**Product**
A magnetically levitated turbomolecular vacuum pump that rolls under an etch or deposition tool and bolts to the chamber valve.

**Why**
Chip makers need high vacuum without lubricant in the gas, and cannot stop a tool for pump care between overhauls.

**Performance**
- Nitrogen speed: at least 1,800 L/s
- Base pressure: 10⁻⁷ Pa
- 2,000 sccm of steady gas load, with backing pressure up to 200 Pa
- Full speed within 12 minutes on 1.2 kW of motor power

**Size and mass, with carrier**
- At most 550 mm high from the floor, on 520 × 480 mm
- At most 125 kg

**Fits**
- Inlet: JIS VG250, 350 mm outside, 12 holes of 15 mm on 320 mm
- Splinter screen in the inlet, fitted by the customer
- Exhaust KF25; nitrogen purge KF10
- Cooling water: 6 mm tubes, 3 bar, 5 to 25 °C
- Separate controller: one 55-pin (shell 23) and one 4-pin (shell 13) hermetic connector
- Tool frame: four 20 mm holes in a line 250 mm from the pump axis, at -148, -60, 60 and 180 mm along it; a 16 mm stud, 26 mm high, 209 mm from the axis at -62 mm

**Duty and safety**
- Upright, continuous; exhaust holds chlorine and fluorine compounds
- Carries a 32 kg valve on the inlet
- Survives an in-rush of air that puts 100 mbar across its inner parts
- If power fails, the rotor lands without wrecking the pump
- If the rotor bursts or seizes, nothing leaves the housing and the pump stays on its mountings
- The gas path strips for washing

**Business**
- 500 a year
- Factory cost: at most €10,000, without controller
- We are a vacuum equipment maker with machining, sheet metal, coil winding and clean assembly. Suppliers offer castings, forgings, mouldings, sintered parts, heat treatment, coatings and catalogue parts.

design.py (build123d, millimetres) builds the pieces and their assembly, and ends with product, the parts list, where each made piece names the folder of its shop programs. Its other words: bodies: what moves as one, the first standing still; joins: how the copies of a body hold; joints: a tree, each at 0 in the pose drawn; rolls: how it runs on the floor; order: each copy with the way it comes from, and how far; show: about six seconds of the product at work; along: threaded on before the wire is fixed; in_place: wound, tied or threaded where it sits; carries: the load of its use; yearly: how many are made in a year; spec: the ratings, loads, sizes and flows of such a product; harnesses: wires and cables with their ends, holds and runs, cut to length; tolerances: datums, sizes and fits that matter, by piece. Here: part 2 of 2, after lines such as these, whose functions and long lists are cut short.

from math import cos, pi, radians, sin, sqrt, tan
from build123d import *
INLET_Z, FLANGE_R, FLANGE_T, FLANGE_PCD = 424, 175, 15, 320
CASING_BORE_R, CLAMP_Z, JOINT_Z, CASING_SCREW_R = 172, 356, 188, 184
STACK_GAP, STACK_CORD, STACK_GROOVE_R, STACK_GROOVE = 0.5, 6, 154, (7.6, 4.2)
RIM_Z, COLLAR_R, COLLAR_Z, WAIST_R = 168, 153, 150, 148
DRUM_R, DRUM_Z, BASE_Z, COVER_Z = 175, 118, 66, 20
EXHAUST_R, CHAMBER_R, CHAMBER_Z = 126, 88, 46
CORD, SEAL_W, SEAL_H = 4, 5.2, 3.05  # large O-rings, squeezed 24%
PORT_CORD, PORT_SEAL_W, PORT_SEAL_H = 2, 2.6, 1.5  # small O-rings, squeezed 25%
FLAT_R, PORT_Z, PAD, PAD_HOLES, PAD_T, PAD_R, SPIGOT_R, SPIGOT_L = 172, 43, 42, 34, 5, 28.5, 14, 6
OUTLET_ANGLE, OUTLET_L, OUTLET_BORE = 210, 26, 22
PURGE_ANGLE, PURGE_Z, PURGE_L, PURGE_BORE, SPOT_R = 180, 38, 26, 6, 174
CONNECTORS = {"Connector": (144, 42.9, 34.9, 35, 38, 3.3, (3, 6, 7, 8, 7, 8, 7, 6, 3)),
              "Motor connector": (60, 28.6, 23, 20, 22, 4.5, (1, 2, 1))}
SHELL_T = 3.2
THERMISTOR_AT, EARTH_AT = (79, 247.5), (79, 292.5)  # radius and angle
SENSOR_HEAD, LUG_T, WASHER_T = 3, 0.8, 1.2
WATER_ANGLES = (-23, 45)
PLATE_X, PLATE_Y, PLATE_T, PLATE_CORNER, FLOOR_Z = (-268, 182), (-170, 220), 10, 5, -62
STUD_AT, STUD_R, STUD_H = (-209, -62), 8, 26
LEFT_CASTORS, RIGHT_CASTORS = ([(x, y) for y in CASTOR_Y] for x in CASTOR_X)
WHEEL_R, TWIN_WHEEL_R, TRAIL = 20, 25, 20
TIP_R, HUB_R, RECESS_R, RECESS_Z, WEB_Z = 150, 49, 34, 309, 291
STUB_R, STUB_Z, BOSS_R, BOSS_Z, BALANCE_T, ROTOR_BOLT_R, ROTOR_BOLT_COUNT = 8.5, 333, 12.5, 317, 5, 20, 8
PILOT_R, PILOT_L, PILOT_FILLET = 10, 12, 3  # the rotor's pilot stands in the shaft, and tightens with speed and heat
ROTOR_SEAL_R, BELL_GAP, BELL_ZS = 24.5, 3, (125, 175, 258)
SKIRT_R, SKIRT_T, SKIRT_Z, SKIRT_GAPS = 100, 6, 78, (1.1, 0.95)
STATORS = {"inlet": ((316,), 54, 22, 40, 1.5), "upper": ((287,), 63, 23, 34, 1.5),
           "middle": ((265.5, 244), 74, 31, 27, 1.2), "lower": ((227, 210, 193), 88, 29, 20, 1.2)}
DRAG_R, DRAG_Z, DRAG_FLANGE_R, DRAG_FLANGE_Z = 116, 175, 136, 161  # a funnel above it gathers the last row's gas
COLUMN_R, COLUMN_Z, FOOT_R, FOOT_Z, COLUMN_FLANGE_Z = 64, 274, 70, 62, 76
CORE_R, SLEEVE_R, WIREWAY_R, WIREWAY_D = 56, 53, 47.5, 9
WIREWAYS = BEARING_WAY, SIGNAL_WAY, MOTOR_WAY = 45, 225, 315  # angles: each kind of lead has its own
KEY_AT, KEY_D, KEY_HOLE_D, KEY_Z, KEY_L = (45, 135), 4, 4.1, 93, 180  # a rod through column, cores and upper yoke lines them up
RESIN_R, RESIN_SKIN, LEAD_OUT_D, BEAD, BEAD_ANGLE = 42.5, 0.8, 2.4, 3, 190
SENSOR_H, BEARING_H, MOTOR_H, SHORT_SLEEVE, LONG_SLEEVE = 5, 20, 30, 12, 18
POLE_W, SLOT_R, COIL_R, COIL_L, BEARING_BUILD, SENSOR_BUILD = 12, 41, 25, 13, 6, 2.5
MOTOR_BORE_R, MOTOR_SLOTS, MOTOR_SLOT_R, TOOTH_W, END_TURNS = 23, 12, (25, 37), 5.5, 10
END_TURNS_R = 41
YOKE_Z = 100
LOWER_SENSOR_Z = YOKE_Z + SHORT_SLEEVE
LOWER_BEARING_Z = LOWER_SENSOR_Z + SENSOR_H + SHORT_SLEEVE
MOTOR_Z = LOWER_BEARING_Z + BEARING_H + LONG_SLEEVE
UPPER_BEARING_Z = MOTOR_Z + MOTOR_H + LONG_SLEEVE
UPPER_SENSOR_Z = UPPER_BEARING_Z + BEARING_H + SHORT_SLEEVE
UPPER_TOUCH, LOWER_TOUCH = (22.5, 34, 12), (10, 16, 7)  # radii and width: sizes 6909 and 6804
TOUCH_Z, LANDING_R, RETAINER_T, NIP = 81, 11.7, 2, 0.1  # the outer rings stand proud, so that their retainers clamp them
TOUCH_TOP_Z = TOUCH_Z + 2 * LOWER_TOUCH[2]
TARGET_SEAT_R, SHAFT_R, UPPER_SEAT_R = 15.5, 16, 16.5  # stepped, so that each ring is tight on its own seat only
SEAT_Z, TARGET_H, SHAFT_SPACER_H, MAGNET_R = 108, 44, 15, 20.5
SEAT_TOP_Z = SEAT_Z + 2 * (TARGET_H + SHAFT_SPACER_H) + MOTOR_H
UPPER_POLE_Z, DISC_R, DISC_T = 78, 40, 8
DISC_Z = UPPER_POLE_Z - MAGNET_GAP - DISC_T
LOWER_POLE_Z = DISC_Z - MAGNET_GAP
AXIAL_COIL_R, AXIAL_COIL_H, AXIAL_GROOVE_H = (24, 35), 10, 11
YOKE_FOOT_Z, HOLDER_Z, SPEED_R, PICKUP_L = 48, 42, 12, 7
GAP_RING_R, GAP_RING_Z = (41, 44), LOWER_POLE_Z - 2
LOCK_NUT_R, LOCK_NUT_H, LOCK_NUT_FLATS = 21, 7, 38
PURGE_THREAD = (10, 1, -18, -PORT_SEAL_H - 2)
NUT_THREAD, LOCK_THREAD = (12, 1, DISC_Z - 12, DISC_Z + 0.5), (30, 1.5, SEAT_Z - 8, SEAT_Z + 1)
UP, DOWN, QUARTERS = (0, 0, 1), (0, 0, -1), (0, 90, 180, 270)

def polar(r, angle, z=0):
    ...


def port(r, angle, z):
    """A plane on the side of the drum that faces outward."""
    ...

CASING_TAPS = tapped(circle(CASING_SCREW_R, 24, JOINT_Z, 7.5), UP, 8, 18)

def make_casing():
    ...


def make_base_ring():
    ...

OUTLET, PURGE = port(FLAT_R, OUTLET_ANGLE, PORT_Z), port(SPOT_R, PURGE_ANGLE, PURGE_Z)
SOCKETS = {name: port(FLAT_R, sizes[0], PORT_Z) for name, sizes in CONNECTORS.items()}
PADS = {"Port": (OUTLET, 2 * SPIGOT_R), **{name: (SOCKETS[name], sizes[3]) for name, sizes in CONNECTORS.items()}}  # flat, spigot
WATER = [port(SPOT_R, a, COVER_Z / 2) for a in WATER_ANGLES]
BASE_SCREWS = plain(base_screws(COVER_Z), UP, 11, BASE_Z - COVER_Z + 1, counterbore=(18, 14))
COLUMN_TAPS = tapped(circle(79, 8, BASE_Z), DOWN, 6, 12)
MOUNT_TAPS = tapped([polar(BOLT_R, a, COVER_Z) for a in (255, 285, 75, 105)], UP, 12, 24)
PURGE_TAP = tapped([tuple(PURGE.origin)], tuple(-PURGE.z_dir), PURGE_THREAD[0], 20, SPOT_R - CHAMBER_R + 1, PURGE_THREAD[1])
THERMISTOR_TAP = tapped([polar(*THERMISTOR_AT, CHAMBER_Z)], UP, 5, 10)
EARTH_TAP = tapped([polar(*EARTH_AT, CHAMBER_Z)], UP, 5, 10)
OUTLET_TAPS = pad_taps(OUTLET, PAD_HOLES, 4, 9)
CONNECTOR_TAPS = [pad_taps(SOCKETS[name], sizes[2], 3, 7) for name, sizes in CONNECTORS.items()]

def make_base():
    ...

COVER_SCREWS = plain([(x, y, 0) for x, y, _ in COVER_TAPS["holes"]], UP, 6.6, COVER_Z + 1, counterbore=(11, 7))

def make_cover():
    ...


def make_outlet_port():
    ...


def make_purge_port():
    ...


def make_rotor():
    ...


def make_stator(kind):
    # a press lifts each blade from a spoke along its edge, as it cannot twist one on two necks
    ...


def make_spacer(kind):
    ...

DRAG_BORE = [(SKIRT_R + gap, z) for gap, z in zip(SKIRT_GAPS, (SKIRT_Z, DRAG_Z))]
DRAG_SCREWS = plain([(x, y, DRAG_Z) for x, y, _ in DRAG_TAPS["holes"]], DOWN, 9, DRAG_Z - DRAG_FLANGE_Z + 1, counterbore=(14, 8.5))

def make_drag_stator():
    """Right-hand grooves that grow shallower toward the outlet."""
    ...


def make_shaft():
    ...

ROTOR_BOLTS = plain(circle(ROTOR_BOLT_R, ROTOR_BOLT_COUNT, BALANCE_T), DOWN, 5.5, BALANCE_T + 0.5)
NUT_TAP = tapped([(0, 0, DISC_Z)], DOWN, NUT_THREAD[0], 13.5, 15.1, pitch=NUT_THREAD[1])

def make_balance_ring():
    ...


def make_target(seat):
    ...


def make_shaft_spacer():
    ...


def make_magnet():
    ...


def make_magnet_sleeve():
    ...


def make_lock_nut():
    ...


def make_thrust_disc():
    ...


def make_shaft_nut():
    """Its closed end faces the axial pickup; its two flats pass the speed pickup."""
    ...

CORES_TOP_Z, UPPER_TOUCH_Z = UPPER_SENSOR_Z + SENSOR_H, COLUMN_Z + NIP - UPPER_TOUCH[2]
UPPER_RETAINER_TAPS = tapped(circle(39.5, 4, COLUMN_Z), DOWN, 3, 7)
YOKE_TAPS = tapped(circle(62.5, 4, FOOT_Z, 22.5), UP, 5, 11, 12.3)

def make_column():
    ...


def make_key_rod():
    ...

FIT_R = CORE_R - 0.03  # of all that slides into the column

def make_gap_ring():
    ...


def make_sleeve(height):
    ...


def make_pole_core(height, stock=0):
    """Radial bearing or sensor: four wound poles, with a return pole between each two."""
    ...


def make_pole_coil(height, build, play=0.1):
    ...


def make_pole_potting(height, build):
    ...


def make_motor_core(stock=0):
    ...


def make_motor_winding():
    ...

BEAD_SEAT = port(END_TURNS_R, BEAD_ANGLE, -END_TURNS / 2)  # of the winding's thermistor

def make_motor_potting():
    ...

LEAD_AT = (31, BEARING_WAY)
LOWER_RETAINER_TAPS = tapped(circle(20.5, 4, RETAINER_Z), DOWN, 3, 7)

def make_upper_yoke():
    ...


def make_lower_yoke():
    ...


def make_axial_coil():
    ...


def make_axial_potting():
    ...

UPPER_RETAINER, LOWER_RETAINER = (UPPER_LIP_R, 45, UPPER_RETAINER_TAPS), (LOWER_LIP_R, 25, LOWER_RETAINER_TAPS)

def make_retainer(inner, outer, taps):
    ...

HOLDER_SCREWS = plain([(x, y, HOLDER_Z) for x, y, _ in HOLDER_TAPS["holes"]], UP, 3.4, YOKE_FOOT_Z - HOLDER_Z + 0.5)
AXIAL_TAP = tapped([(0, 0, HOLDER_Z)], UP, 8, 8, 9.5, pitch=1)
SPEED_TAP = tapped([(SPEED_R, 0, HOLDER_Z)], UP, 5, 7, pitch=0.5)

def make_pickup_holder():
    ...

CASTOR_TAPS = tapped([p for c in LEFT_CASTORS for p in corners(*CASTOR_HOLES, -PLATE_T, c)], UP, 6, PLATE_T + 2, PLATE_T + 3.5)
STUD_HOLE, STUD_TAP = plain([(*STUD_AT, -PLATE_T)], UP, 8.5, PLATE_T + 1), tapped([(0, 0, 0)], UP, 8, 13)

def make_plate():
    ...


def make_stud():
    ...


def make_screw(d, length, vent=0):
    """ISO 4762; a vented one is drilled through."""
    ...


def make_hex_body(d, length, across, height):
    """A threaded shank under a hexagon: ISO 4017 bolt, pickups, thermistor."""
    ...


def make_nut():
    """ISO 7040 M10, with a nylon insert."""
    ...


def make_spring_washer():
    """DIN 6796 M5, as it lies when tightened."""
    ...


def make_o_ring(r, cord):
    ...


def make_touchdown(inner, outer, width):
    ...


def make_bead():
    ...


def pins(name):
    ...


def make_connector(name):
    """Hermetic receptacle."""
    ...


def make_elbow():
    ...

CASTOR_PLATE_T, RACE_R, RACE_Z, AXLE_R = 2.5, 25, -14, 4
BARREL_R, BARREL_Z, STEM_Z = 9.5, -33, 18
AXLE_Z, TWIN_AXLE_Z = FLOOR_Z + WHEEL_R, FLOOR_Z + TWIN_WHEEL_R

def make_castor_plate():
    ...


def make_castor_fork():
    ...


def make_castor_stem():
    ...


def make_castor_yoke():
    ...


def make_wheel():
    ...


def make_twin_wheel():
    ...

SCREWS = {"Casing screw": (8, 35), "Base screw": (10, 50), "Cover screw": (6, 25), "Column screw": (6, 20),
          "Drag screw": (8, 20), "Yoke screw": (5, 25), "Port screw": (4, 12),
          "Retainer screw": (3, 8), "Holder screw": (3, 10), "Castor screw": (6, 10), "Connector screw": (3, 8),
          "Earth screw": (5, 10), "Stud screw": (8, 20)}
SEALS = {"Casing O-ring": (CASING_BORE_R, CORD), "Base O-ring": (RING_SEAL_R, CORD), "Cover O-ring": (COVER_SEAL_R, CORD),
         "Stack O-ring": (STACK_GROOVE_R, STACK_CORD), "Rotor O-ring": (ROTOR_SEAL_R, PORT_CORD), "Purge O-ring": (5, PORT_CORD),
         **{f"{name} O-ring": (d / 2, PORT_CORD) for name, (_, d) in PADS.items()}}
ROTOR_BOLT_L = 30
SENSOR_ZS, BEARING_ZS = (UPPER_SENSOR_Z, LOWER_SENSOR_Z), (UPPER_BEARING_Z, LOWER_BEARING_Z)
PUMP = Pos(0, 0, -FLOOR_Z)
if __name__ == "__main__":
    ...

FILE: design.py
    def at(piece, *heights):
        return [PUMP * Pos(0, 0, z) * piece for z in heights]

    def into(piece, pattern, raised=0):
        """A copy at the mouth of each hole, or on the floor of its counterbore."""
        raised -= pattern.get("counterbore", (0, 0))[1]
        return [PUMP * Plane(p, z_dir=-Vector(pattern["along"])).offset(raised).location * piece for p in pattern["holes"]]

    def halves(kind):
        half = make_stator(kind)
        return [PUMP * Pos(0, 0, z) * Rot(Z=a) * half for z in sorted(STATORS[kind][0]) for a in (0, 180)]

    def spacers(kind):
        return at(make_spacer(kind), *[z + STATORS[kind][4] for z in sorted(STATORS[kind][0])])

    def coils(height, build, levels):
        coil = make_pole_coil(height, build)
        return [PUMP * port(COIL_R, a, z + height / 2).location * coil for z in levels for a in QUARTERS]

    def pad_seal(name):
        return PUMP * PADS[name][0].offset(-PORT_SEAL_H / 2).location * seal[f"{name} O-ring"]

    screw = {name: make_screw(*size) for name, size in SCREWS.items()}
    seal = {name: make_o_ring(*size) for name, size in SEALS.items()}
    elbow, nut, bolt, washer = make_elbow(), make_nut(), make_hex_body(12, 50, 18, 7.5), make_spring_washer()
    castor_plate, fork, wheel = make_castor_plate(), make_castor_fork(), make_wheel()
    stem, castor_yoke, twin_wheel = make_castor_stem(), make_castor_yoke(), make_twin_wheel()
    assembly = Compound(children=[
        PUMP * make_base(),  # Base-1
        PUMP * make_base_ring(),  # Base ring-1
        PUMP * make_casing(),  # Casing-1
        PUMP * make_cover(),  # Cover-1
        PUMP * OUTLET.location * make_outlet_port(),  # Outlet port-1
        PUMP * PURGE.location * make_purge_port(),  # Purge port-1
        PUMP * SOCKETS["Connector"].location * make_connector("Connector"),  # Connector-1
        PUMP * SOCKETS["Motor connector"].location * make_connector("Motor connector"),  # Motor connector-1
        *[PUMP * face.location * elbow for face in WATER],  # Water elbow
        PUMP * make_rotor(),  # Rotor-1
        *halves("inlet"),  # Inlet stator
        *halves("upper"),  # Upper stator
        *halves("middle"),  # Middle stator
        *halves("lower"),  # Lower stator
        *spacers("inlet"),  # Inlet spacer
        *spacers("upper"),  # Upper spacer
        *spacers("middle"),  # Middle spacer
        *spacers("lower"),  # Lower spacer
        PUMP * make_drag_stator(),  # Drag stator-1
        PUMP * make_shaft(),  # Shaft-1
        *at(make_balance_ring(), RECESS_Z),  # Balance ring
        *at(make_target(UPPER_SEAT_R), SEAT_TOP_Z - TARGET_H),  # Upper target
        *at(make_target(TARGET_SEAT_R), SEAT_Z),  # Target
        *at(make_shaft_spacer(), MOTOR_Z + MOTOR_H, MOTOR_Z - SHAFT_SPACER_H),  # Shaft spacer
        *at(make_magnet(), MOTOR_Z),  # Motor magnet
        *at(make_magnet_sleeve(), MOTOR_Z),  # Magnet sleeve
        *at(make_lock_nut(), SEAT_Z - LOCK_NUT_H),  # Lock nut
        *at(make_thrust_disc(), DISC_Z),  # Thrust disc
        PUMP * make_shaft_nut(),  # Shaft nut-1
        PUMP * make_column(),  # Column-1
        PUMP * Pos(polar(*KEY_AT, KEY_Z)) * make_key_rod(),  # Key rod-1
        *at(make_pole_core(SENSOR_H), *SENSOR_ZS),  # Sensor core
        *coils(SENSOR_H, SENSOR_BUILD, SENSOR_ZS),  # Sensor coil
        *at(make_pole_potting(SENSOR_H, SENSOR_BUILD), *SENSOR_ZS),  # Sensor potting
        *at(make_pole_core(BEARING_H), *BEARING_ZS),  # Radial core
        *coils(BEARING_H, BEARING_BUILD, BEARING_ZS),  # Radial coil
        *at(make_pole_potting(BEARING_H, BEARING_BUILD), *BEARING_ZS),  # Radial potting
        *at(make_motor_core(), MOTOR_Z),  # Motor core
        *at(make_motor_winding(), MOTOR_Z),  # Motor winding
        *at(BEAD_SEAT.location * make_bead(), MOTOR_Z),  # Motor thermistor
        *at(make_motor_potting(), MOTOR_Z),  # Motor potting
        *at(make_sleeve(SHORT_SLEEVE), UPPER_BEARING_Z + BEARING_H, LOWER_SENSOR_Z + SENSOR_H, YOKE_Z),  # Short sleeve
        *at(make_sleeve(LONG_SLEEVE), MOTOR_Z + MOTOR_H, LOWER_BEARING_Z + BEARING_H),  # Long sleeve
        *at(make_gap_ring(), GAP_RING_Z),  # Gap ring
        PUMP * make_upper_yoke(),  # Upper yoke-1
        PUMP * make_lower_yoke(),  # Lower yoke-1
        *at(make_axial_coil(), UPPER_POLE_Z + AXIAL_GROOVE_H - AXIAL_COIL_H, LOWER_POLE_Z - AXIAL_GROOVE_H),  # Axial coil
        *at(make_axial_potting(), UPPER_POLE_Z, LOWER_POLE_Z - AXIAL_GROOVE_H + AXIAL_COIL_H),  # Axial potting
        *at(make_touchdown(*UPPER_TOUCH), UPPER_TOUCH_Z),  # Upper touchdown bearing
        *at(make_touchdown(*LOWER_TOUCH), TOUCH_Z, TOUCH_Z + LOWER_TOUCH[2]),  # Lower touchdown bearing
        *at(make_retainer(*UPPER_RETAINER), COLUMN_Z + NIP),  # Upper retainer
        *at(make_retainer(*LOWER_RETAINER), TOUCH_TOP_Z),  # Lower retainer
        PUMP * make_pickup_holder(),  # Pickup holder-1
        *into(make_hex_body(8, PICKUP_L, 10, SENSOR_HEAD), AXIAL_TAP),  # Axial pickup
        *into(make_hex_body(5, PICKUP_L, 7, SENSOR_HEAD), SPEED_TAP),  # Speed pickup
        *into(make_hex_body(5, 8, 8, SENSOR_HEAD), THERMISTOR_TAP),  # Thermistor
        *at(seal["Casing O-ring"], JOINT_Z - SEAL_H / 2),  # Casing O-ring
        *at(seal["Stack O-ring"], CLAMP_Z - (STACK_GAP + STACK_GROOVE[1]) / 2),  # Stack O-ring
        *at(seal["Base O-ring"], BASE_Z - SEAL_H / 2),  # Base O-ring
        *at(seal["Cover O-ring"], COVER_Z - SEAL_H / 2),  # Cover O-ring
        *at(seal["Rotor O-ring"], WEB_Z - PORT_SEAL_H / 2),  # Rotor O-ring
        pad_seal("Port"),  # Port O-ring-1
        pad_seal("Connector"),  # Connector O-ring-1
        pad_seal("Motor connector"),  # Motor connector O-ring-1
        PUMP * PURGE.offset(-PORT_SEAL_H / 2).location * seal["Purge O-ring"],  # Purge O-ring-1
        *into(screw["Casing screw"], CASING_TAPS, JOINT_Z - RIM_Z),  # Casing screw
        *into(screw["Base screw"], BASE_SCREWS),  # Base screw
        *into(screw["Cover screw"], COVER_SCREWS),  # Cover screw
        *into(screw["Column screw"], COLUMN_TAPS, COLUMN_FLANGE_Z - BASE_Z),  # Column screw
        *into(screw["Drag screw"], DRAG_SCREWS),  # Drag screw
        *into(make_screw(5, ROTOR_BOLT_L, vent=1.2), ROTOR_BOLTS, RECESS_Z + WASHER_T),  # Rotor bolt
        *into(screw["Yoke screw"], YOKE_TAPS, FOOT_Z - YOKE_FOOT_Z + WASHER_T),  # Yoke screw
        *into(screw["Earth screw"], EARTH_TAP, LUG_T + WASHER_T),  # Earth screw
        *[w for seat in ((ROTOR_BOLTS, RECESS_Z), (YOKE_TAPS, FOOT_Z - YOKE_FOOT_Z), (EARTH_TAP, LUG_T))
          for w in into(washer, *seat)],  # Spring washer
        *into(screw["Holder screw"], HOLDER_SCREWS),  # Holder screw
        *[s for taps in (UPPER_RETAINER_TAPS, LOWER_RETAINER_TAPS)
          for s in into(screw["Retainer screw"], taps, NIP + RETAINER_T)],  # Retainer screw
        *into(screw["Port screw"], OUTLET_TAPS, PAD_T),  # Port screw
        *[s for taps in CONNECTOR_TAPS for s in into(screw["Connector screw"], taps, SHELL_T)],  # Connector screw
        PUMP * make_plate(),  # Carrier plate-1
        PUMP * Pos(STUD_AT) * make_stud(),  # Stud-1
        *into(screw["Stud screw"], STUD_HOLE),  # Stud screw
        *[PUMP * Pos(x, y, -PLATE_T) * Rot(X=180) * bolt for x, y, _ in MOUNT_TAPS["holes"]],  # Mounting bolt
        *[PUMP * Pos(p) * castor_plate for p in LEFT_CASTORS],  # Castor plate
        *[PUMP * Pos(p) * fork for p in LEFT_CASTORS],  # Castor fork
        *[PUMP * Pos(x, y + TRAIL, AXLE_Z) * Rot(Y=90) * wheel for x, y in LEFT_CASTORS],  # Castor wheel
        *[PUMP * Pos(p) * stem for p in RIGHT_CASTORS],  # Castor stem
        *[PUMP * Pos(p) * castor_yoke for p in RIGHT_CASTORS],  # Castor yoke
        *[PUMP * Pos(x, y + TRAIL, TWIN_AXLE_Z) * Rot(Y=90) * twin_wheel for x, y in RIGHT_CASTORS],  # Twin wheel
        *[PUMP * Pos(p) * nut for p in RIGHT_CASTORS],  # Castor nut
        *into(screw["Castor screw"], CASTOR_TAPS, CASTOR_PLATE_T),  # Castor screw
    ])


# ---------------------------------------------------------------- product
def point(r, angle, z):
    """A place in the product's frame, which stands on the floor."""
    return polar(r, angle, z - FLOOR_Z)


def copies(name, last, first=1):
    return [f"{name}-{i}" for i in range(first, last + 1)]


def put(what, way, travel):
    return {"put": [what] if isinstance(what, str) else what, "from": tuple(way), "travel": travel}


def group(name, first, *steps):
    return {"group": name, "steps": [{"put": [first]}, *steps]}


def poured(copy):
    return {"put": [copy], "in_place": "poured"}


def wound(kind, n):
    return group(f"{kind} {n}", f"{kind} core-{n}", {"put": copies(f"{kind} coil", 4 * n, 4 * n - 3), "in_place": "wound"},
                 poured(f"{kind} potting-{n}"))


def stages():
    """From the bottom up: two stator halves slide in between the rotor's rows, and a spacer comes down on them."""
    for kind in reversed(STATORS):
        for n in range(1, len(STATORS[kind][0]) + 1):
            yield put(f"{kind.title()} stator-{2 * n - 1}", (0, 1, 0), 200)
            yield put(f"{kind.title()} stator-{2 * n}", (0, -1, 0), 200)
            yield put(f"{kind.title()} spacer-{n}", UP, 180)


ALUMINIUM, STAINLESS, IRON, LAMINATION = "aluminium 6061-T6", "stainless steel 304", "mild steel S235", "electrical steel NO20"
MADE = [  # material, finish, pieces
    (STAINLESS, "polished stainless steel", "Casing", "Outlet port", "Purge port"),
    (STAINLESS, "stainless steel", "Stud", "Shaft spacer", "Lock nut", "Upper retainer", "Lower retainer", "Balance ring", "Key rod"),
    (ALUMINIUM, "aluminium", "Base", "Base ring", "Cover"),  # bare outside; nickel plated where gas or water meets them
    (ALUMINIUM, "aluminium", "Short sleeve", "Long sleeve", "Gap ring", "Pickup holder"),
    (ALUMINIUM, "nickel", "Column", "Drag stator", *[f"{kind.title()} spacer" for kind in STATORS]),
    ("aluminium 7075-T6", "nickel", "Rotor"),
    ("aluminium 5052-H32", "nickel", *[f"{kind.title()} stator" for kind in STATORS]),
    ("alloy steel 42CrMo4", "nickel", "Shaft", "Thrust disc", "Shaft nut"),
    (IRON, "nickel", "Upper yoke", "Lower yoke"),
    (IRON, "#ecebd8 paint", "Carrier plate"),
    (LAMINATION, "grey epoxy paint", "Target", "Upper target", "Sensor core", "Radial core", "Motor core"),
    ("cast epoxy", "black plastic", "Sensor potting", "Radial potting", "Motor potting", "Axial potting"),
    ("copper winding", "copper", "Sensor coil", "Radial coil", "Axial coil", "Motor winding"),
    ("magnet SmCo", "steel", "Motor magnet"),
    ("titanium grade 5", "titanium", "Magnet sleeve")]
HIGH_TENSILE, A2 = {"material": "alloy steel 42CrMo4", "finish": "nickel"}, {"material": STAINLESS, "finish": "stainless steel"}
PLATE_CASTOR, STEM_CASTOR = "low swivel plate castor, 40 mm nylon wheel, 100 kg", "twin-wheel swivel castor 50 mm, M10 stem, 100 kg"
# corner: fixed part, swivelling part, wheel, place, wheel radius
CASTORS = {f"{side} {end}": (*[f"{part}-{n}" for part in parts], place, radius)
           for side, *parts, places, radius in (("left", "Castor plate", "Castor fork", "Castor wheel", LEFT_CASTORS, WHEEL_R),
                                                ("right", "Castor stem", "Castor yoke", "Twin wheel", RIGHT_CASTORS, TWIN_WHEEL_R))
           for n, end, place in zip((1, 2), ("front", "rear"), places)}


def hinge(name, on, at, axis):
    return {"name": name, "type": "hinge", "on": on, "moves": name, "at": at, "axis": axis}


def male(d, pitch, start, end):
    return {"male": True, "d": d, "pitch": pitch, "from": [0, 0, start], "to": [0, 0, end]}


def female(h):
    mouth = Vector(h["holes"][0])
    return {"male": False, "d": h["tap"], "pitch": h["pitch"], "from": mouth, "to": mouth + Vector(h["along"]) * h["tap_depth"]}


THREADS = {"Purge port": [male(*PURGE_THREAD)], "Base": [female(PURGE_TAP)],
           "Shaft": [male(*NUT_THREAD), male(*LOCK_THREAD)], "Shaft nut": [female(NUT_TAP)],
           "Lock nut": [{**male(*LOCK_THREAD[:2], 0, LOCK_NUT_H), "male": False}]}


def band(r, z, size="JS7", **more):
    return {"at": (r, 0, z), "size": size, **more}


# The skirt, the bore round it, and the registers that centre the one in the other
TOLERANCES = {"Rotor": {"datums": [(ROTOR_SEAL_R - 1, 0, WEB_Z), (PILOT_R, 0, WEB_Z - PILOT_L / 2)],
                        "features": [band(PILOT_R, WEB_Z - PILOT_L / 2, (0, 0.013)), band(SKIRT_R, SKIRT_Z + 2, position=0.05)]},
              "Drag stator": {"features": [band(DRAG_R, SKIRT_Z + 2), band(*DRAG_BORE[1], position=0.03)]},
              "Base ring": {"features": [band(DRAG_R, SKIRT_Z + 2), band(EXHAUST_R, BASE_Z + 2)]},
              "Base": {"features": [band(EXHAUST_R, BASE_Z + 2), band(FOOT_R, BASE_Z - 2)]},
              "Column": {"features": [band(FOOT_R, BASE_Z - 2), band(CORE_R, TOUCH_Z)]},
              "Upper yoke": {"features": [band(FIT_R, TOUCH_Z)]}}


def bought(name, grams, *threads, finish="stainless steel", material=STAINLESS):
    return {"bought": name, "grams": grams, "finish": finish, "material": material, "threads": threads}


class Harness(dict):
    """Leads come down one wireway, and go round the wiring chamber's wall, clear of the lower yoke's way out.

    That detour is the slack with which their connector is soldered outside the base."""

    def __init__(self, name, way, wire, amps, cover, after="Motor connector O-ring-1"):
        super().__init__(name=name, after=after, ends={}, holds={}, runs=[], wires=[])
        self.way, self.wire, self.amps, self.cover, self.levels = way, wire, amps, cover, []

    def run(self, *via, cover="twisted"):
        self["runs"].append({"via": via, "cover": cover})

    def end(self, name, nets, colours=("red", "black", "white", "blue"), **end):
        self["ends"][name] = end
        for n, (net, colour) in enumerate(zip(nets, colours), 1):
            self["wires"].append([net, f"{name}.{n}", f"out.{len(self['wires']) + 1}", f"{self.wire} PTFE {colour}", self.amps])

    def unit(self, name, copy, place, out, poles="AB", **more):
        """A coil gets its leads before it is potted; sensors come with theirs."""
        self.end(name, [f"{name}_{pole}" for pole in poles], on=copy, after=copy, at=place, out=out, pitch=0.55 * len(poles),
                 by="solder" if "coil" in copy or "winding" in copy else "lead",
                 row=(1, 0, 0) if out[2] else (-out[1], out[0], 0), **more)

    def level(self, r, z, units):
        """Twisted pairs go round the resin to the wireway, from the side away from the key rod."""
        self.levels.append(z - 8)
        n, far = len(self.levels), lambda a: (a - KEY_AT[1]) % 360 + KEY_AT[1]
        self["holds"][f"way{n}"] = {"at": point(WIREWAY_R, self.way, z - 8), "along": DOWN}
        if n > 1:
            self.run(f"way{n - 1}", self.levels[-2] - self.levels[-1] + 0.5, f"way{n}", cover=self.cover)
        for name, copy, angle in units:
            self.unit(name, copy, point(r, angle, z), polar(1, angle))
            arc = range(far(angle), far(self.way), 15 if far(self.way) > far(angle) else -15)
            length = round(WIREWAY_R * radians(abs(arc.stop - arc.start)) + WIREWAY_R - r + 4)
            self.run(name, length, *[point(WIREWAY_R, a, z - 2) for a in arc[1:]], f"way{n}")

    def tray(self, start, length, turn):
        """Out of the yokes' open wireway to a dab of epoxy on the base."""
        name, angle = f"way{len(self.levels) + 1}", self.way + 20 * turn
        self["holds"][name] = {"by": "glue", "on": "Base-1", "at": point(TRAY_R, angle, CHAMBER_Z - 3), "along": polar(turn, angle + 90)}
        self.run(start, length, point(WIREWAY_R, self.way, YOKE_Z - 8), point(WIREWAY_R + 1, self.way, FOOT_Z),
                 point(FOOT_R - 7, self.way, CHAMBER_Z - 3), name, cover=self.cover)
        return name

    def socket(self, name, first_pin, side, *via):
        """Each solder cup is sleeved and sealed with epoxy, so that no glow strikes at backing pressure."""
        cups = port(FLAT_R - SPIGOT_L, CONNECTORS[name][0], PORT_Z - FLOOR_Z)
        used = pins(name)[first_pin:first_pin + len(self["wires"])]
        self["ends"]["out"] = {"on": f"{name}-1", "by": "solder", "at": cups.origin, "out": -cups.z_dir, "fitted_in_place": True,
                               "pins": {str(n): cups.from_local_coords(p) for n, p in enumerate(used, 1)}}
        self["holds"]["mouth"] = {"by": "glue", "on": "Base-1", "along": cups.z_dir, "after": "Connector screw-8",
                                  "at": cups.from_local_coords(polar(PADS[name][1] / 2 - 3, side, -66))}
        self.run(*via, "mouth", cover=self.cover)
        self.run("mouth", 68, "out", cover=self.cover)


TRAY_R, TRAY_Z = 79, 31  # where leads and plugs lie in the wiring chamber


def harnesses():
    """Signals, bearing currents and motor phases run apart. The yokes unplug when the touchdown bearings are changed."""
    # the braid is a tinned copper screen, soldered to the connector's middle row of pins, which parts signals from currents
    signals = Harness("Signals", SIGNAL_WAY, "AWG28", 0.05, "grey braid")
    bearings = Harness("Bearings", BEARING_WAY, "AWG24", 1.4, "white sleeve")
    motor = Harness("Motor", MOTOR_WAY, "AWG18", 6, "white sleeve")
    pickups, yokes = Harness("Pickups", None, "AWG28", 0.05, None), Harness("Yokes", None, "AWG24", 1.4, None)

    def coils(kind, n):
        return [(f"{kind}{i}", f"{kind} coil-{i}", a) for i, a in enumerate(QUARTERS, 4 * n + 1)]

    def plug(fixed, loose, kind, place, heading):
        fixed.end("plug", [wire[0] for wire in loose["wires"]], by=kind, at=place, out=polar(1, heading), row=polar(1, heading + 90),
                  mates=f"{loose['name']}.out")
        loose["ends"]["out"] = {**fixed["ends"]["plug"], "out": polar(-1, heading), "mates": f"{fixed['name']}.plug"}

    pickups.unit("Height", "Axial pickup-1", point(0, 0, HOLDER_Z - SENSOR_HEAD), DOWN)
    pickups.unit("Speed", "Speed pickup-1", point(SPEED_R, 0, HOLDER_Z - SENSOR_HEAD), DOWN)
    pickups.run("Height", 40, "out")
    pickups.run("Speed", 50, "out")
    signals.level(COIL_R + COIL_L, UPPER_SENSOR_Z - SENSOR_BUILD / 2, coils("Sensor", 0))
    signals.level(END_TURNS_R + BEAD, MOTOR_Z - END_TURNS / 2, [("Winding", "Motor thermistor-1", BEAD_ANGLE)])
    signals.level(COIL_R + COIL_L, LOWER_SENSOR_Z - SENSOR_BUILD / 2, coils("Sensor", 1))
    signals.unit("Heat", "Thermistor-1", point(*THERMISTOR_AT, CHAMBER_Z - SENSOR_HEAD), DOWN)
    plug(signals, pickups, "Micro-Fit 2x2", point(40, 240, TRAY_Z), 225)
    tray = signals.tray("way3", 105, -1)
    signals.run("Heat", 70, tray)
    signals.run("plug", 60, tray)
    signals.socket("Connector", 0, -45, tray, 95, point(TRAY_R, 175, TRAY_Z))

    yokes.unit("Axial1", "Axial coil-1", point(*LEAD_AT, UPPER_POLE_Z + AXIAL_GROOVE_H), UP)
    yokes.unit("Axial2", "Axial coil-2", point(*LEAD_AT, LOWER_POLE_Z - AXIAL_GROOVE_H), DOWN)
    yokes.run("Axial1", 120, point(38, BEARING_WAY, YOKE_Z + 4), point(WIREWAY_R - 2, BEARING_WAY, YOKE_Z - 4),
              point(WIREWAY_R - 2, BEARING_WAY, YOKE_FOOT_Z), "out", cover="white sleeve")
    yokes.run("Axial2", 48, "out", cover="white sleeve")
    for n, z in enumerate(BEARING_ZS):
        bearings.level(COIL_R + COIL_L, z - BEARING_BUILD / 2, coils("Radial", n))
    plug(bearings, yokes, "Micro-Fit 2x2", point(55, 88, TRAY_Z), 150)
    bearings["holds"]["fork"] = {"at": point(TRAY_R, 122, TRAY_Z + 2), "along": polar(1, 212)}
    bearings.run(bearings.tray("way2", 120, 1), 85, point(TRAY_R, 95, TRAY_Z + 6), "fork", cover=bearings.cover)
    bearings.run("plug", 40, "fork")
    bearings.socket("Connector", 35, -135, "fork", 38)

    motor.unit("Motor", "Motor winding-1", point(END_TURNS_R, MOTOR_WAY, MOTOR_Z - END_TURNS / 2), polar(1, MOTOR_WAY), "UVW",
               colours=("brown", "black", "grey"))
    motor.end("Earth", ["PE"], ["green-yellow"], on="Earth screw-1", by="ring M5", at=point(*EARTH_AT, CHAMBER_Z),
              out=polar(1, EARTH_AT[1] + 95), row=DOWN)
    tray = motor.tray("Motor", 175, 1)
    motor.run("Earth", 50, tray, cover=motor.cover)
    motor.socket("Motor connector", 0, -90, tray, 140, *[point(TRAY_R, a, TRAY_Z + 2) for a in (5, 35)])
    return [signals, bearings, motor, pickups, yokes]


product = {
    "name": "Maglev turbomolecular pump",
    "yearly": 500,
    "pieces": {
        **{name: {"folder": name.lower().replace(" ", "_"), "material": material, "finish": finish,
                  "threads": THREADS.get(name, [])}
           for material, finish, *names in MADE for name in names},
        **{name: {"bought": f"ISO4762 M{d}x{length}", **(HIGH_TENSILE if name in ("Casing screw", "Base screw", "Drag screw") else A2)}
           for name, (d, length) in SCREWS.items()},
        **{name: {"bought": f"ORING {2 * r:g}x{cord}", "material": "rubber FKM"} for name, (r, cord) in SEALS.items()},
        "Mounting bolt": {"bought": "ISO4017 M12x50", **HIGH_TENSILE},
        "Rotor bolt": bought(f"vented socket cap screw M5 x {ROTOR_BOLT_L}, class 10.9", 5.5, male(5, 0.8, -8, -ROTOR_BOLT_L),
                             **HIGH_TENSILE),
        "Castor nut": {"bought": "ISO7040 M10"},
        "Spring washer": bought("conical spring washer DIN 6796 M5", 0.7, material="stainless spring steel 301"),
        "Upper touchdown bearing": bought("dry hybrid ceramic touchdown ball bearing 45 x 68 x 12", 110,
                                          material="stainless steel 440C"),
        "Lower touchdown bearing": bought("dry hybrid ceramic angular contact touchdown ball bearing 20 x 32 x 7, width to 0.01",
                                          16, material="stainless steel 440C"),
        "Axial pickup": bought("inductive displacement sensor M8 x 1, 2 mm range, 0.05 W", 6, male(8, 1, 0, -PICKUP_L)),
        "Speed pickup": bought("inductive speed sensor M5 x 0.5, 0.05 W", 3, male(5, 0.5, 0, -PICKUP_L)),
        "Thermistor": bought("screw-in NTC temperature sensor 10 k, M5", 3, male(5, 0.8, 0, -8)),
        "Motor thermistor": bought("NTC bead temperature sensor 10 k for windings, 200 C", 0.1, finish="black plastic", material="glass"),
        "Motor connector": bought("hermetic square-flange circular receptacle, shell 13, 4 solder-cup pins of 10 A, 500 V", 45),
        "Connector": bought("hermetic square-flange circular receptacle, shell 23, 55 solder-cup pins of 5 A, 250 V", 110),
        "Water elbow": bought("swivel elbow fitting G1/8 with bonded seal, for 6 mm tube", 35, male(9.73, 0.907, 0, -8)),
        "Castor plate": bought(PLATE_CASTOR, 100, finish="zinc steel", material="steel"),
        "Castor fork": bought(PLATE_CASTOR, 100, finish="blackened steel", material="steel"),
        "Castor wheel": bought(PLATE_CASTOR, 40, finish="black plastic", material="PA6"),
        "Castor stem": bought(STEM_CASTOR, 70, male(10, 1.5, -4, STEM_Z), finish="chrome", material="steel"),
        "Castor yoke": bought(STEM_CASTOR, 80, finish="blackened steel", material="steel"),
        "Twin wheel": bought(STEM_CASTOR, 50, finish="black plastic", material="PA6")},
    "bodies": {"housing": ["Base-1"],
               "rotor": ["Rotor-1", "Shaft-1", "Balance ring-1", "Rotor O-ring-1", "Motor magnet-1", "Magnet sleeve-1", "Lock nut-1",
                         "Thrust disc-1", "Shaft nut-1", "Upper target-1", "Target-1", *copies("Shaft spacer", 2),
                         *copies("Rotor bolt", ROTOR_BOLT_COUNT), *copies("Spring washer", ROTOR_BOLT_COUNT)],
               **{f"{corner} {body}": [castor[n]] for corner, castor in CASTORS.items() for n, body in ((1, "swivel"), (2, "wheel"))}},
    # the shaft nut is only torqued: run-up and a landing both tighten it
    "joins": [*[[c, "Shaft-1", "glue"] for c in ("Motor magnet-1", "Lock nut-1")],  # epoxy locks this nut's thread
              *[[c, "Shaft-1", "press"] for c in ("Upper target-1", "Target-1")],  # warmed and shrunk on
              ["Rotor-1", "Shaft-1", "press"],  # two fitting studs in the bolt holes guide it and draw it home, cold
              ["Motor magnet-1", "Magnet sleeve-1", "press"],  # shrunk round the magnet to keep it in compression
              *[[c, "Motor winding-1", "glue"] for c in ("Motor core-1", "Motor thermistor-1", "Motor potting-1")],
              *[[f"Axial {part}-{n}", yoke, "glue"] for part in ("coil", "potting") for n, yoke in ((1, "Upper yoke-1"), (2, "Lower yoke-1"))],
              # cured at 80 C, so that the column bears on the cores' glue lines at every working temperature
              *[[c, "Column-1", "glue"] for c in ("Key rod-1", "Motor core-1", *copies("Sensor core", 2), *copies("Radial core", 2))],
              *[[c, f"{kind} core-{n}", "glue"] for kind in ("Sensor", "Radial") for n in (1, 2)
                for c in (*copies(f"{kind} coil", 4 * n, 4 * n - 3), f"{kind} potting-{n}")]],
    "joints": [hinge("rotor", "housing", point(0, 0, MOTOR_Z), DOWN),  # it floats in its magnetic bearings and touches nothing
               *[joint for corner, (*_, (x, y), radius) in CASTORS.items() for joint in (
                   hinge(f"{corner} swivel", "housing", (x, y, RACE_Z - FLOOR_Z), UP),
                   hinge(f"{corner} wheel", f"{corner} swivel", (x, y + TRAIL, radius), (1, 0, 0)))]],
    "carries": [{"on": ["Casing-1"], "newtons": 320}],  # a 32 kg pressure control valve on the inlet
    "rolls": {"along": [0, -1, 0], "wheels": [[f"{corner} wheel", castor[2]] for corner, castor in CASTORS.items()]},
    "order": [
        group("shaft", "Shaft-1", *[put(c, DOWN, 210) for c in ("Upper target-1", "Shaft spacer-1", "Motor magnet-1", "Magnet sleeve-1",
                                                                "Shaft spacer-2", "Target-1", "Lock nut-1")]),
        *[wound(kind, n) for kind in ("Sensor", "Radial") for n in (1, 2)],
        group("motor", "Motor core-1", {"put": ["Motor winding-1"], "in_place": "wound"},
              put("Motor thermistor-1", BEAD_SEAT.z_dir, 20), poured("Motor potting-1")),
        group("upper magnet", "Upper yoke-1", put("Axial coil-1", DOWN, 20), poured("Axial potting-1"),
              put("Lower touchdown bearing-1", UP, 30), put("Lower touchdown bearing-2", UP, 30),
              put("Lower retainer-1", UP, 20), put(copies("Retainer screw", 8, 5), UP, 20)),
        group("lower magnet", "Lower yoke-1", put("Axial coil-2", UP, 20), poured("Axial potting-2"), put("Pickup holder-1", DOWN, 20),
              put(copies("Holder screw", 3), DOWN, 25), put(["Axial pickup-1", "Speed pickup-1"], DOWN, 20)),
        group("column", "Column-1", put("Key rod-1", UP, 190),
              *[put(c, DOWN, 210) for c in ("@Sensor 1", "Short sleeve-1", "@Radial 1", "Long sleeve-1", "@motor", "Long sleeve-2",
                                            "@Radial 2", "Short sleeve-2", "@Sensor 2", "Short sleeve-3")],
              put("Upper touchdown bearing-1", UP, 20), put("Upper retainer-1", UP, 20), put(copies("Retainer screw", 4), UP, 20),
              put("@upper magnet", DOWN, 60), put("@shaft", UP, 230),
              *[put(c, DOWN, 40) for c in ("Thrust disc-1", "Shaft nut-1", "Gap ring-1", "@lower magnet",
                                           copies("Spring washer", 12, 9), copies("Yoke screw", 4))]),
        # stud screw, castor screws and mounting bolts go in with thread locker, which is no piece here
        group("carrier", "Carrier plate-1", put("Stud-1", UP, 20), put("Stud screw-1", DOWN, 30),
              *[put(castor[:3], DOWN, 40) for castor in CASTORS.values()],
              put(copies("Castor screw", 8), DOWN, 60), put(copies("Castor nut", 2), UP, 30)),
        {"put": ["Base-1"]},
        put("@column", UP, 50), put(copies("Column screw", 8), UP, 30), put("Thermistor-1", DOWN, 40),
        put("Spring washer-13", DOWN, 40), put("Earth screw-1", DOWN, 40),
        *[put(c, OUTLET.z_dir, 40) for c in ("Port O-ring-1", "Outlet port-1", copies("Port screw", 4))],
        *[put(c, PURGE.z_dir, 30) for c in ("Purge O-ring-1", "Purge port-1")],
        *[put(f"{name}{part}-1", face.z_dir, 40) for part in (" O-ring", "") for name, face in SOCKETS.items()],
        *[put(copies("Connector screw", 4 * n, 4 * n - 3), face.z_dir, 40) for n, face in enumerate(SOCKETS.values(), 1)],
        put("Base O-ring-1", UP, 280), put("Base ring-1", UP, 280), put(copies("Base screw", 10), DOWN, 70),
        put("Drag stator-1", UP, 250), put(copies("Drag screw", 12), UP, 40),
        put("Rotor O-ring-1", UP, 50), put("Rotor-1", UP, 250), put("Balance ring-1", UP, 60),
        *[put(copies(name, ROTOR_BOLT_COUNT), UP, 75) for name in ("Spring washer", "Rotor bolt")],
        # the whole spinning set is trimmed to G2.5 in its two planes; the trim screws differ from pump to pump and are left out
        *stages(),
        put("Stack O-ring-1", UP, 20), put("Casing O-ring-1", UP, 180), put("Casing-1", UP, 180),
        *[{"put": [screw], "path": [(0, 0, -40), (x / 4, y / 4, 0)]}
          for screw, (x, y, _) in zip(copies("Casing screw", 24), CASING_TAPS["holes"])],
        put("Cover O-ring-1", DOWN, 20), put("Cover-1", DOWN, 30), put(copies("Cover screw", 6), DOWN, 40),
        *[put(f"Water elbow-{n + 1}", face.z_dir, 20) for n, face in enumerate(WATER)],
        put("@carrier", DOWN, 50), put(copies("Mounting bolt", 4), DOWN, 30)],
    "show": [{"move": {"roll": 150}, "seconds": 1.5}, {"move": {"rotor": 1080}, "seconds": 4.5, "steady": True}],
    "harnesses": harnesses(),  # supply, fuses, bearing amplifiers and inverter are in the separate controller
    "tolerances": TOLERANCES,
    "spec": {
        "mates": [["Casing-1", "PCD 320"],
                  ["Outlet port-1", "KF25 flange", point(FLAT_R + OUTLET_L, OUTLET_ANGLE, PORT_Z), OUTLET.z_dir],
                  ["Purge port-1", "KF10 flange", point(SPOT_R + PURGE_L, PURGE_ANGLE, PURGE_Z), PURGE.z_dir]],
        # ultimate pressure and bake-out hold for the inlet flange; base, cover and ports stand at backing pressure
        "vacuum": ["Casing-1", "Base ring-1", "Base-1", "Cover-1", "Outlet port-1", "Purge port-1"], "mbar": 1e-9, "bake_c": 120,
        "wetted": ["Casing-1", "Rotor-1", "Shaft-1", "Balance ring-1", "Drag stator-1", "Column-1", "Base ring-1", "Base-1",
                   "Outlet port-1", *[step["put"][0] for step in stages()],
                   # and, whenever the purge stops:
                   "Cover-1", "Connector-1", "Motor connector-1", "Upper target-1", "Target-1", "Magnet sleeve-1", "Thrust disc-1",
                   "Upper yoke-1", "Lower yoke-1", "Motor core-1", "Motor potting-1", "Upper touchdown bearing-1",
                   *[c for name in ("Sensor core", "Radial core", "Sensor potting", "Radial potting", "Axial potting",
                                    "Lower touchdown bearing") for c in copies(name, 2)]],
        "meets": ["Cl2", "N2"], "range_c": [5, 80], "hot": {"Motor winding-1": 100, "Casing-1": 80},  # upper limits while it pumps
        "rpm": 27000, "watts": 1200,  # while it runs up
        "grams": 114000,  # the pump's 99 kg and its carrier
        "loads": [{"in": "Casing-1", "bar": -1}, {"in": "Cover-1", "bar": 3}],  # the 3 bar stand in the cover's waterways only
        "flows": [{"of": "nitrogen", "bar": 0.003, "in": point(0, 0, INLET_Z - 3),
                   "out": point(FLAT_R + OUTLET_L - 4, OUTLET_ANGLE, PORT_Z)},
                  {"of": "nitrogen", "bar": 0.003, "in": point(SPOT_R + PURGE_L - 4, PURGE_ANGLE, PURGE_Z),
                   "out": point(FLAT_R + OUTLET_L - 4, OUTLET_ANGLE, PORT_Z)},
                  {"of": "water", "bar": 3, "in": point(SPOT_R + 4, WATER_ANGLES[0], COVER_Z / 2),
                   "out": point(SPOT_R + 4, WATER_ANGLES[1], COVER_Z / 2), "bore": 5}]},
}
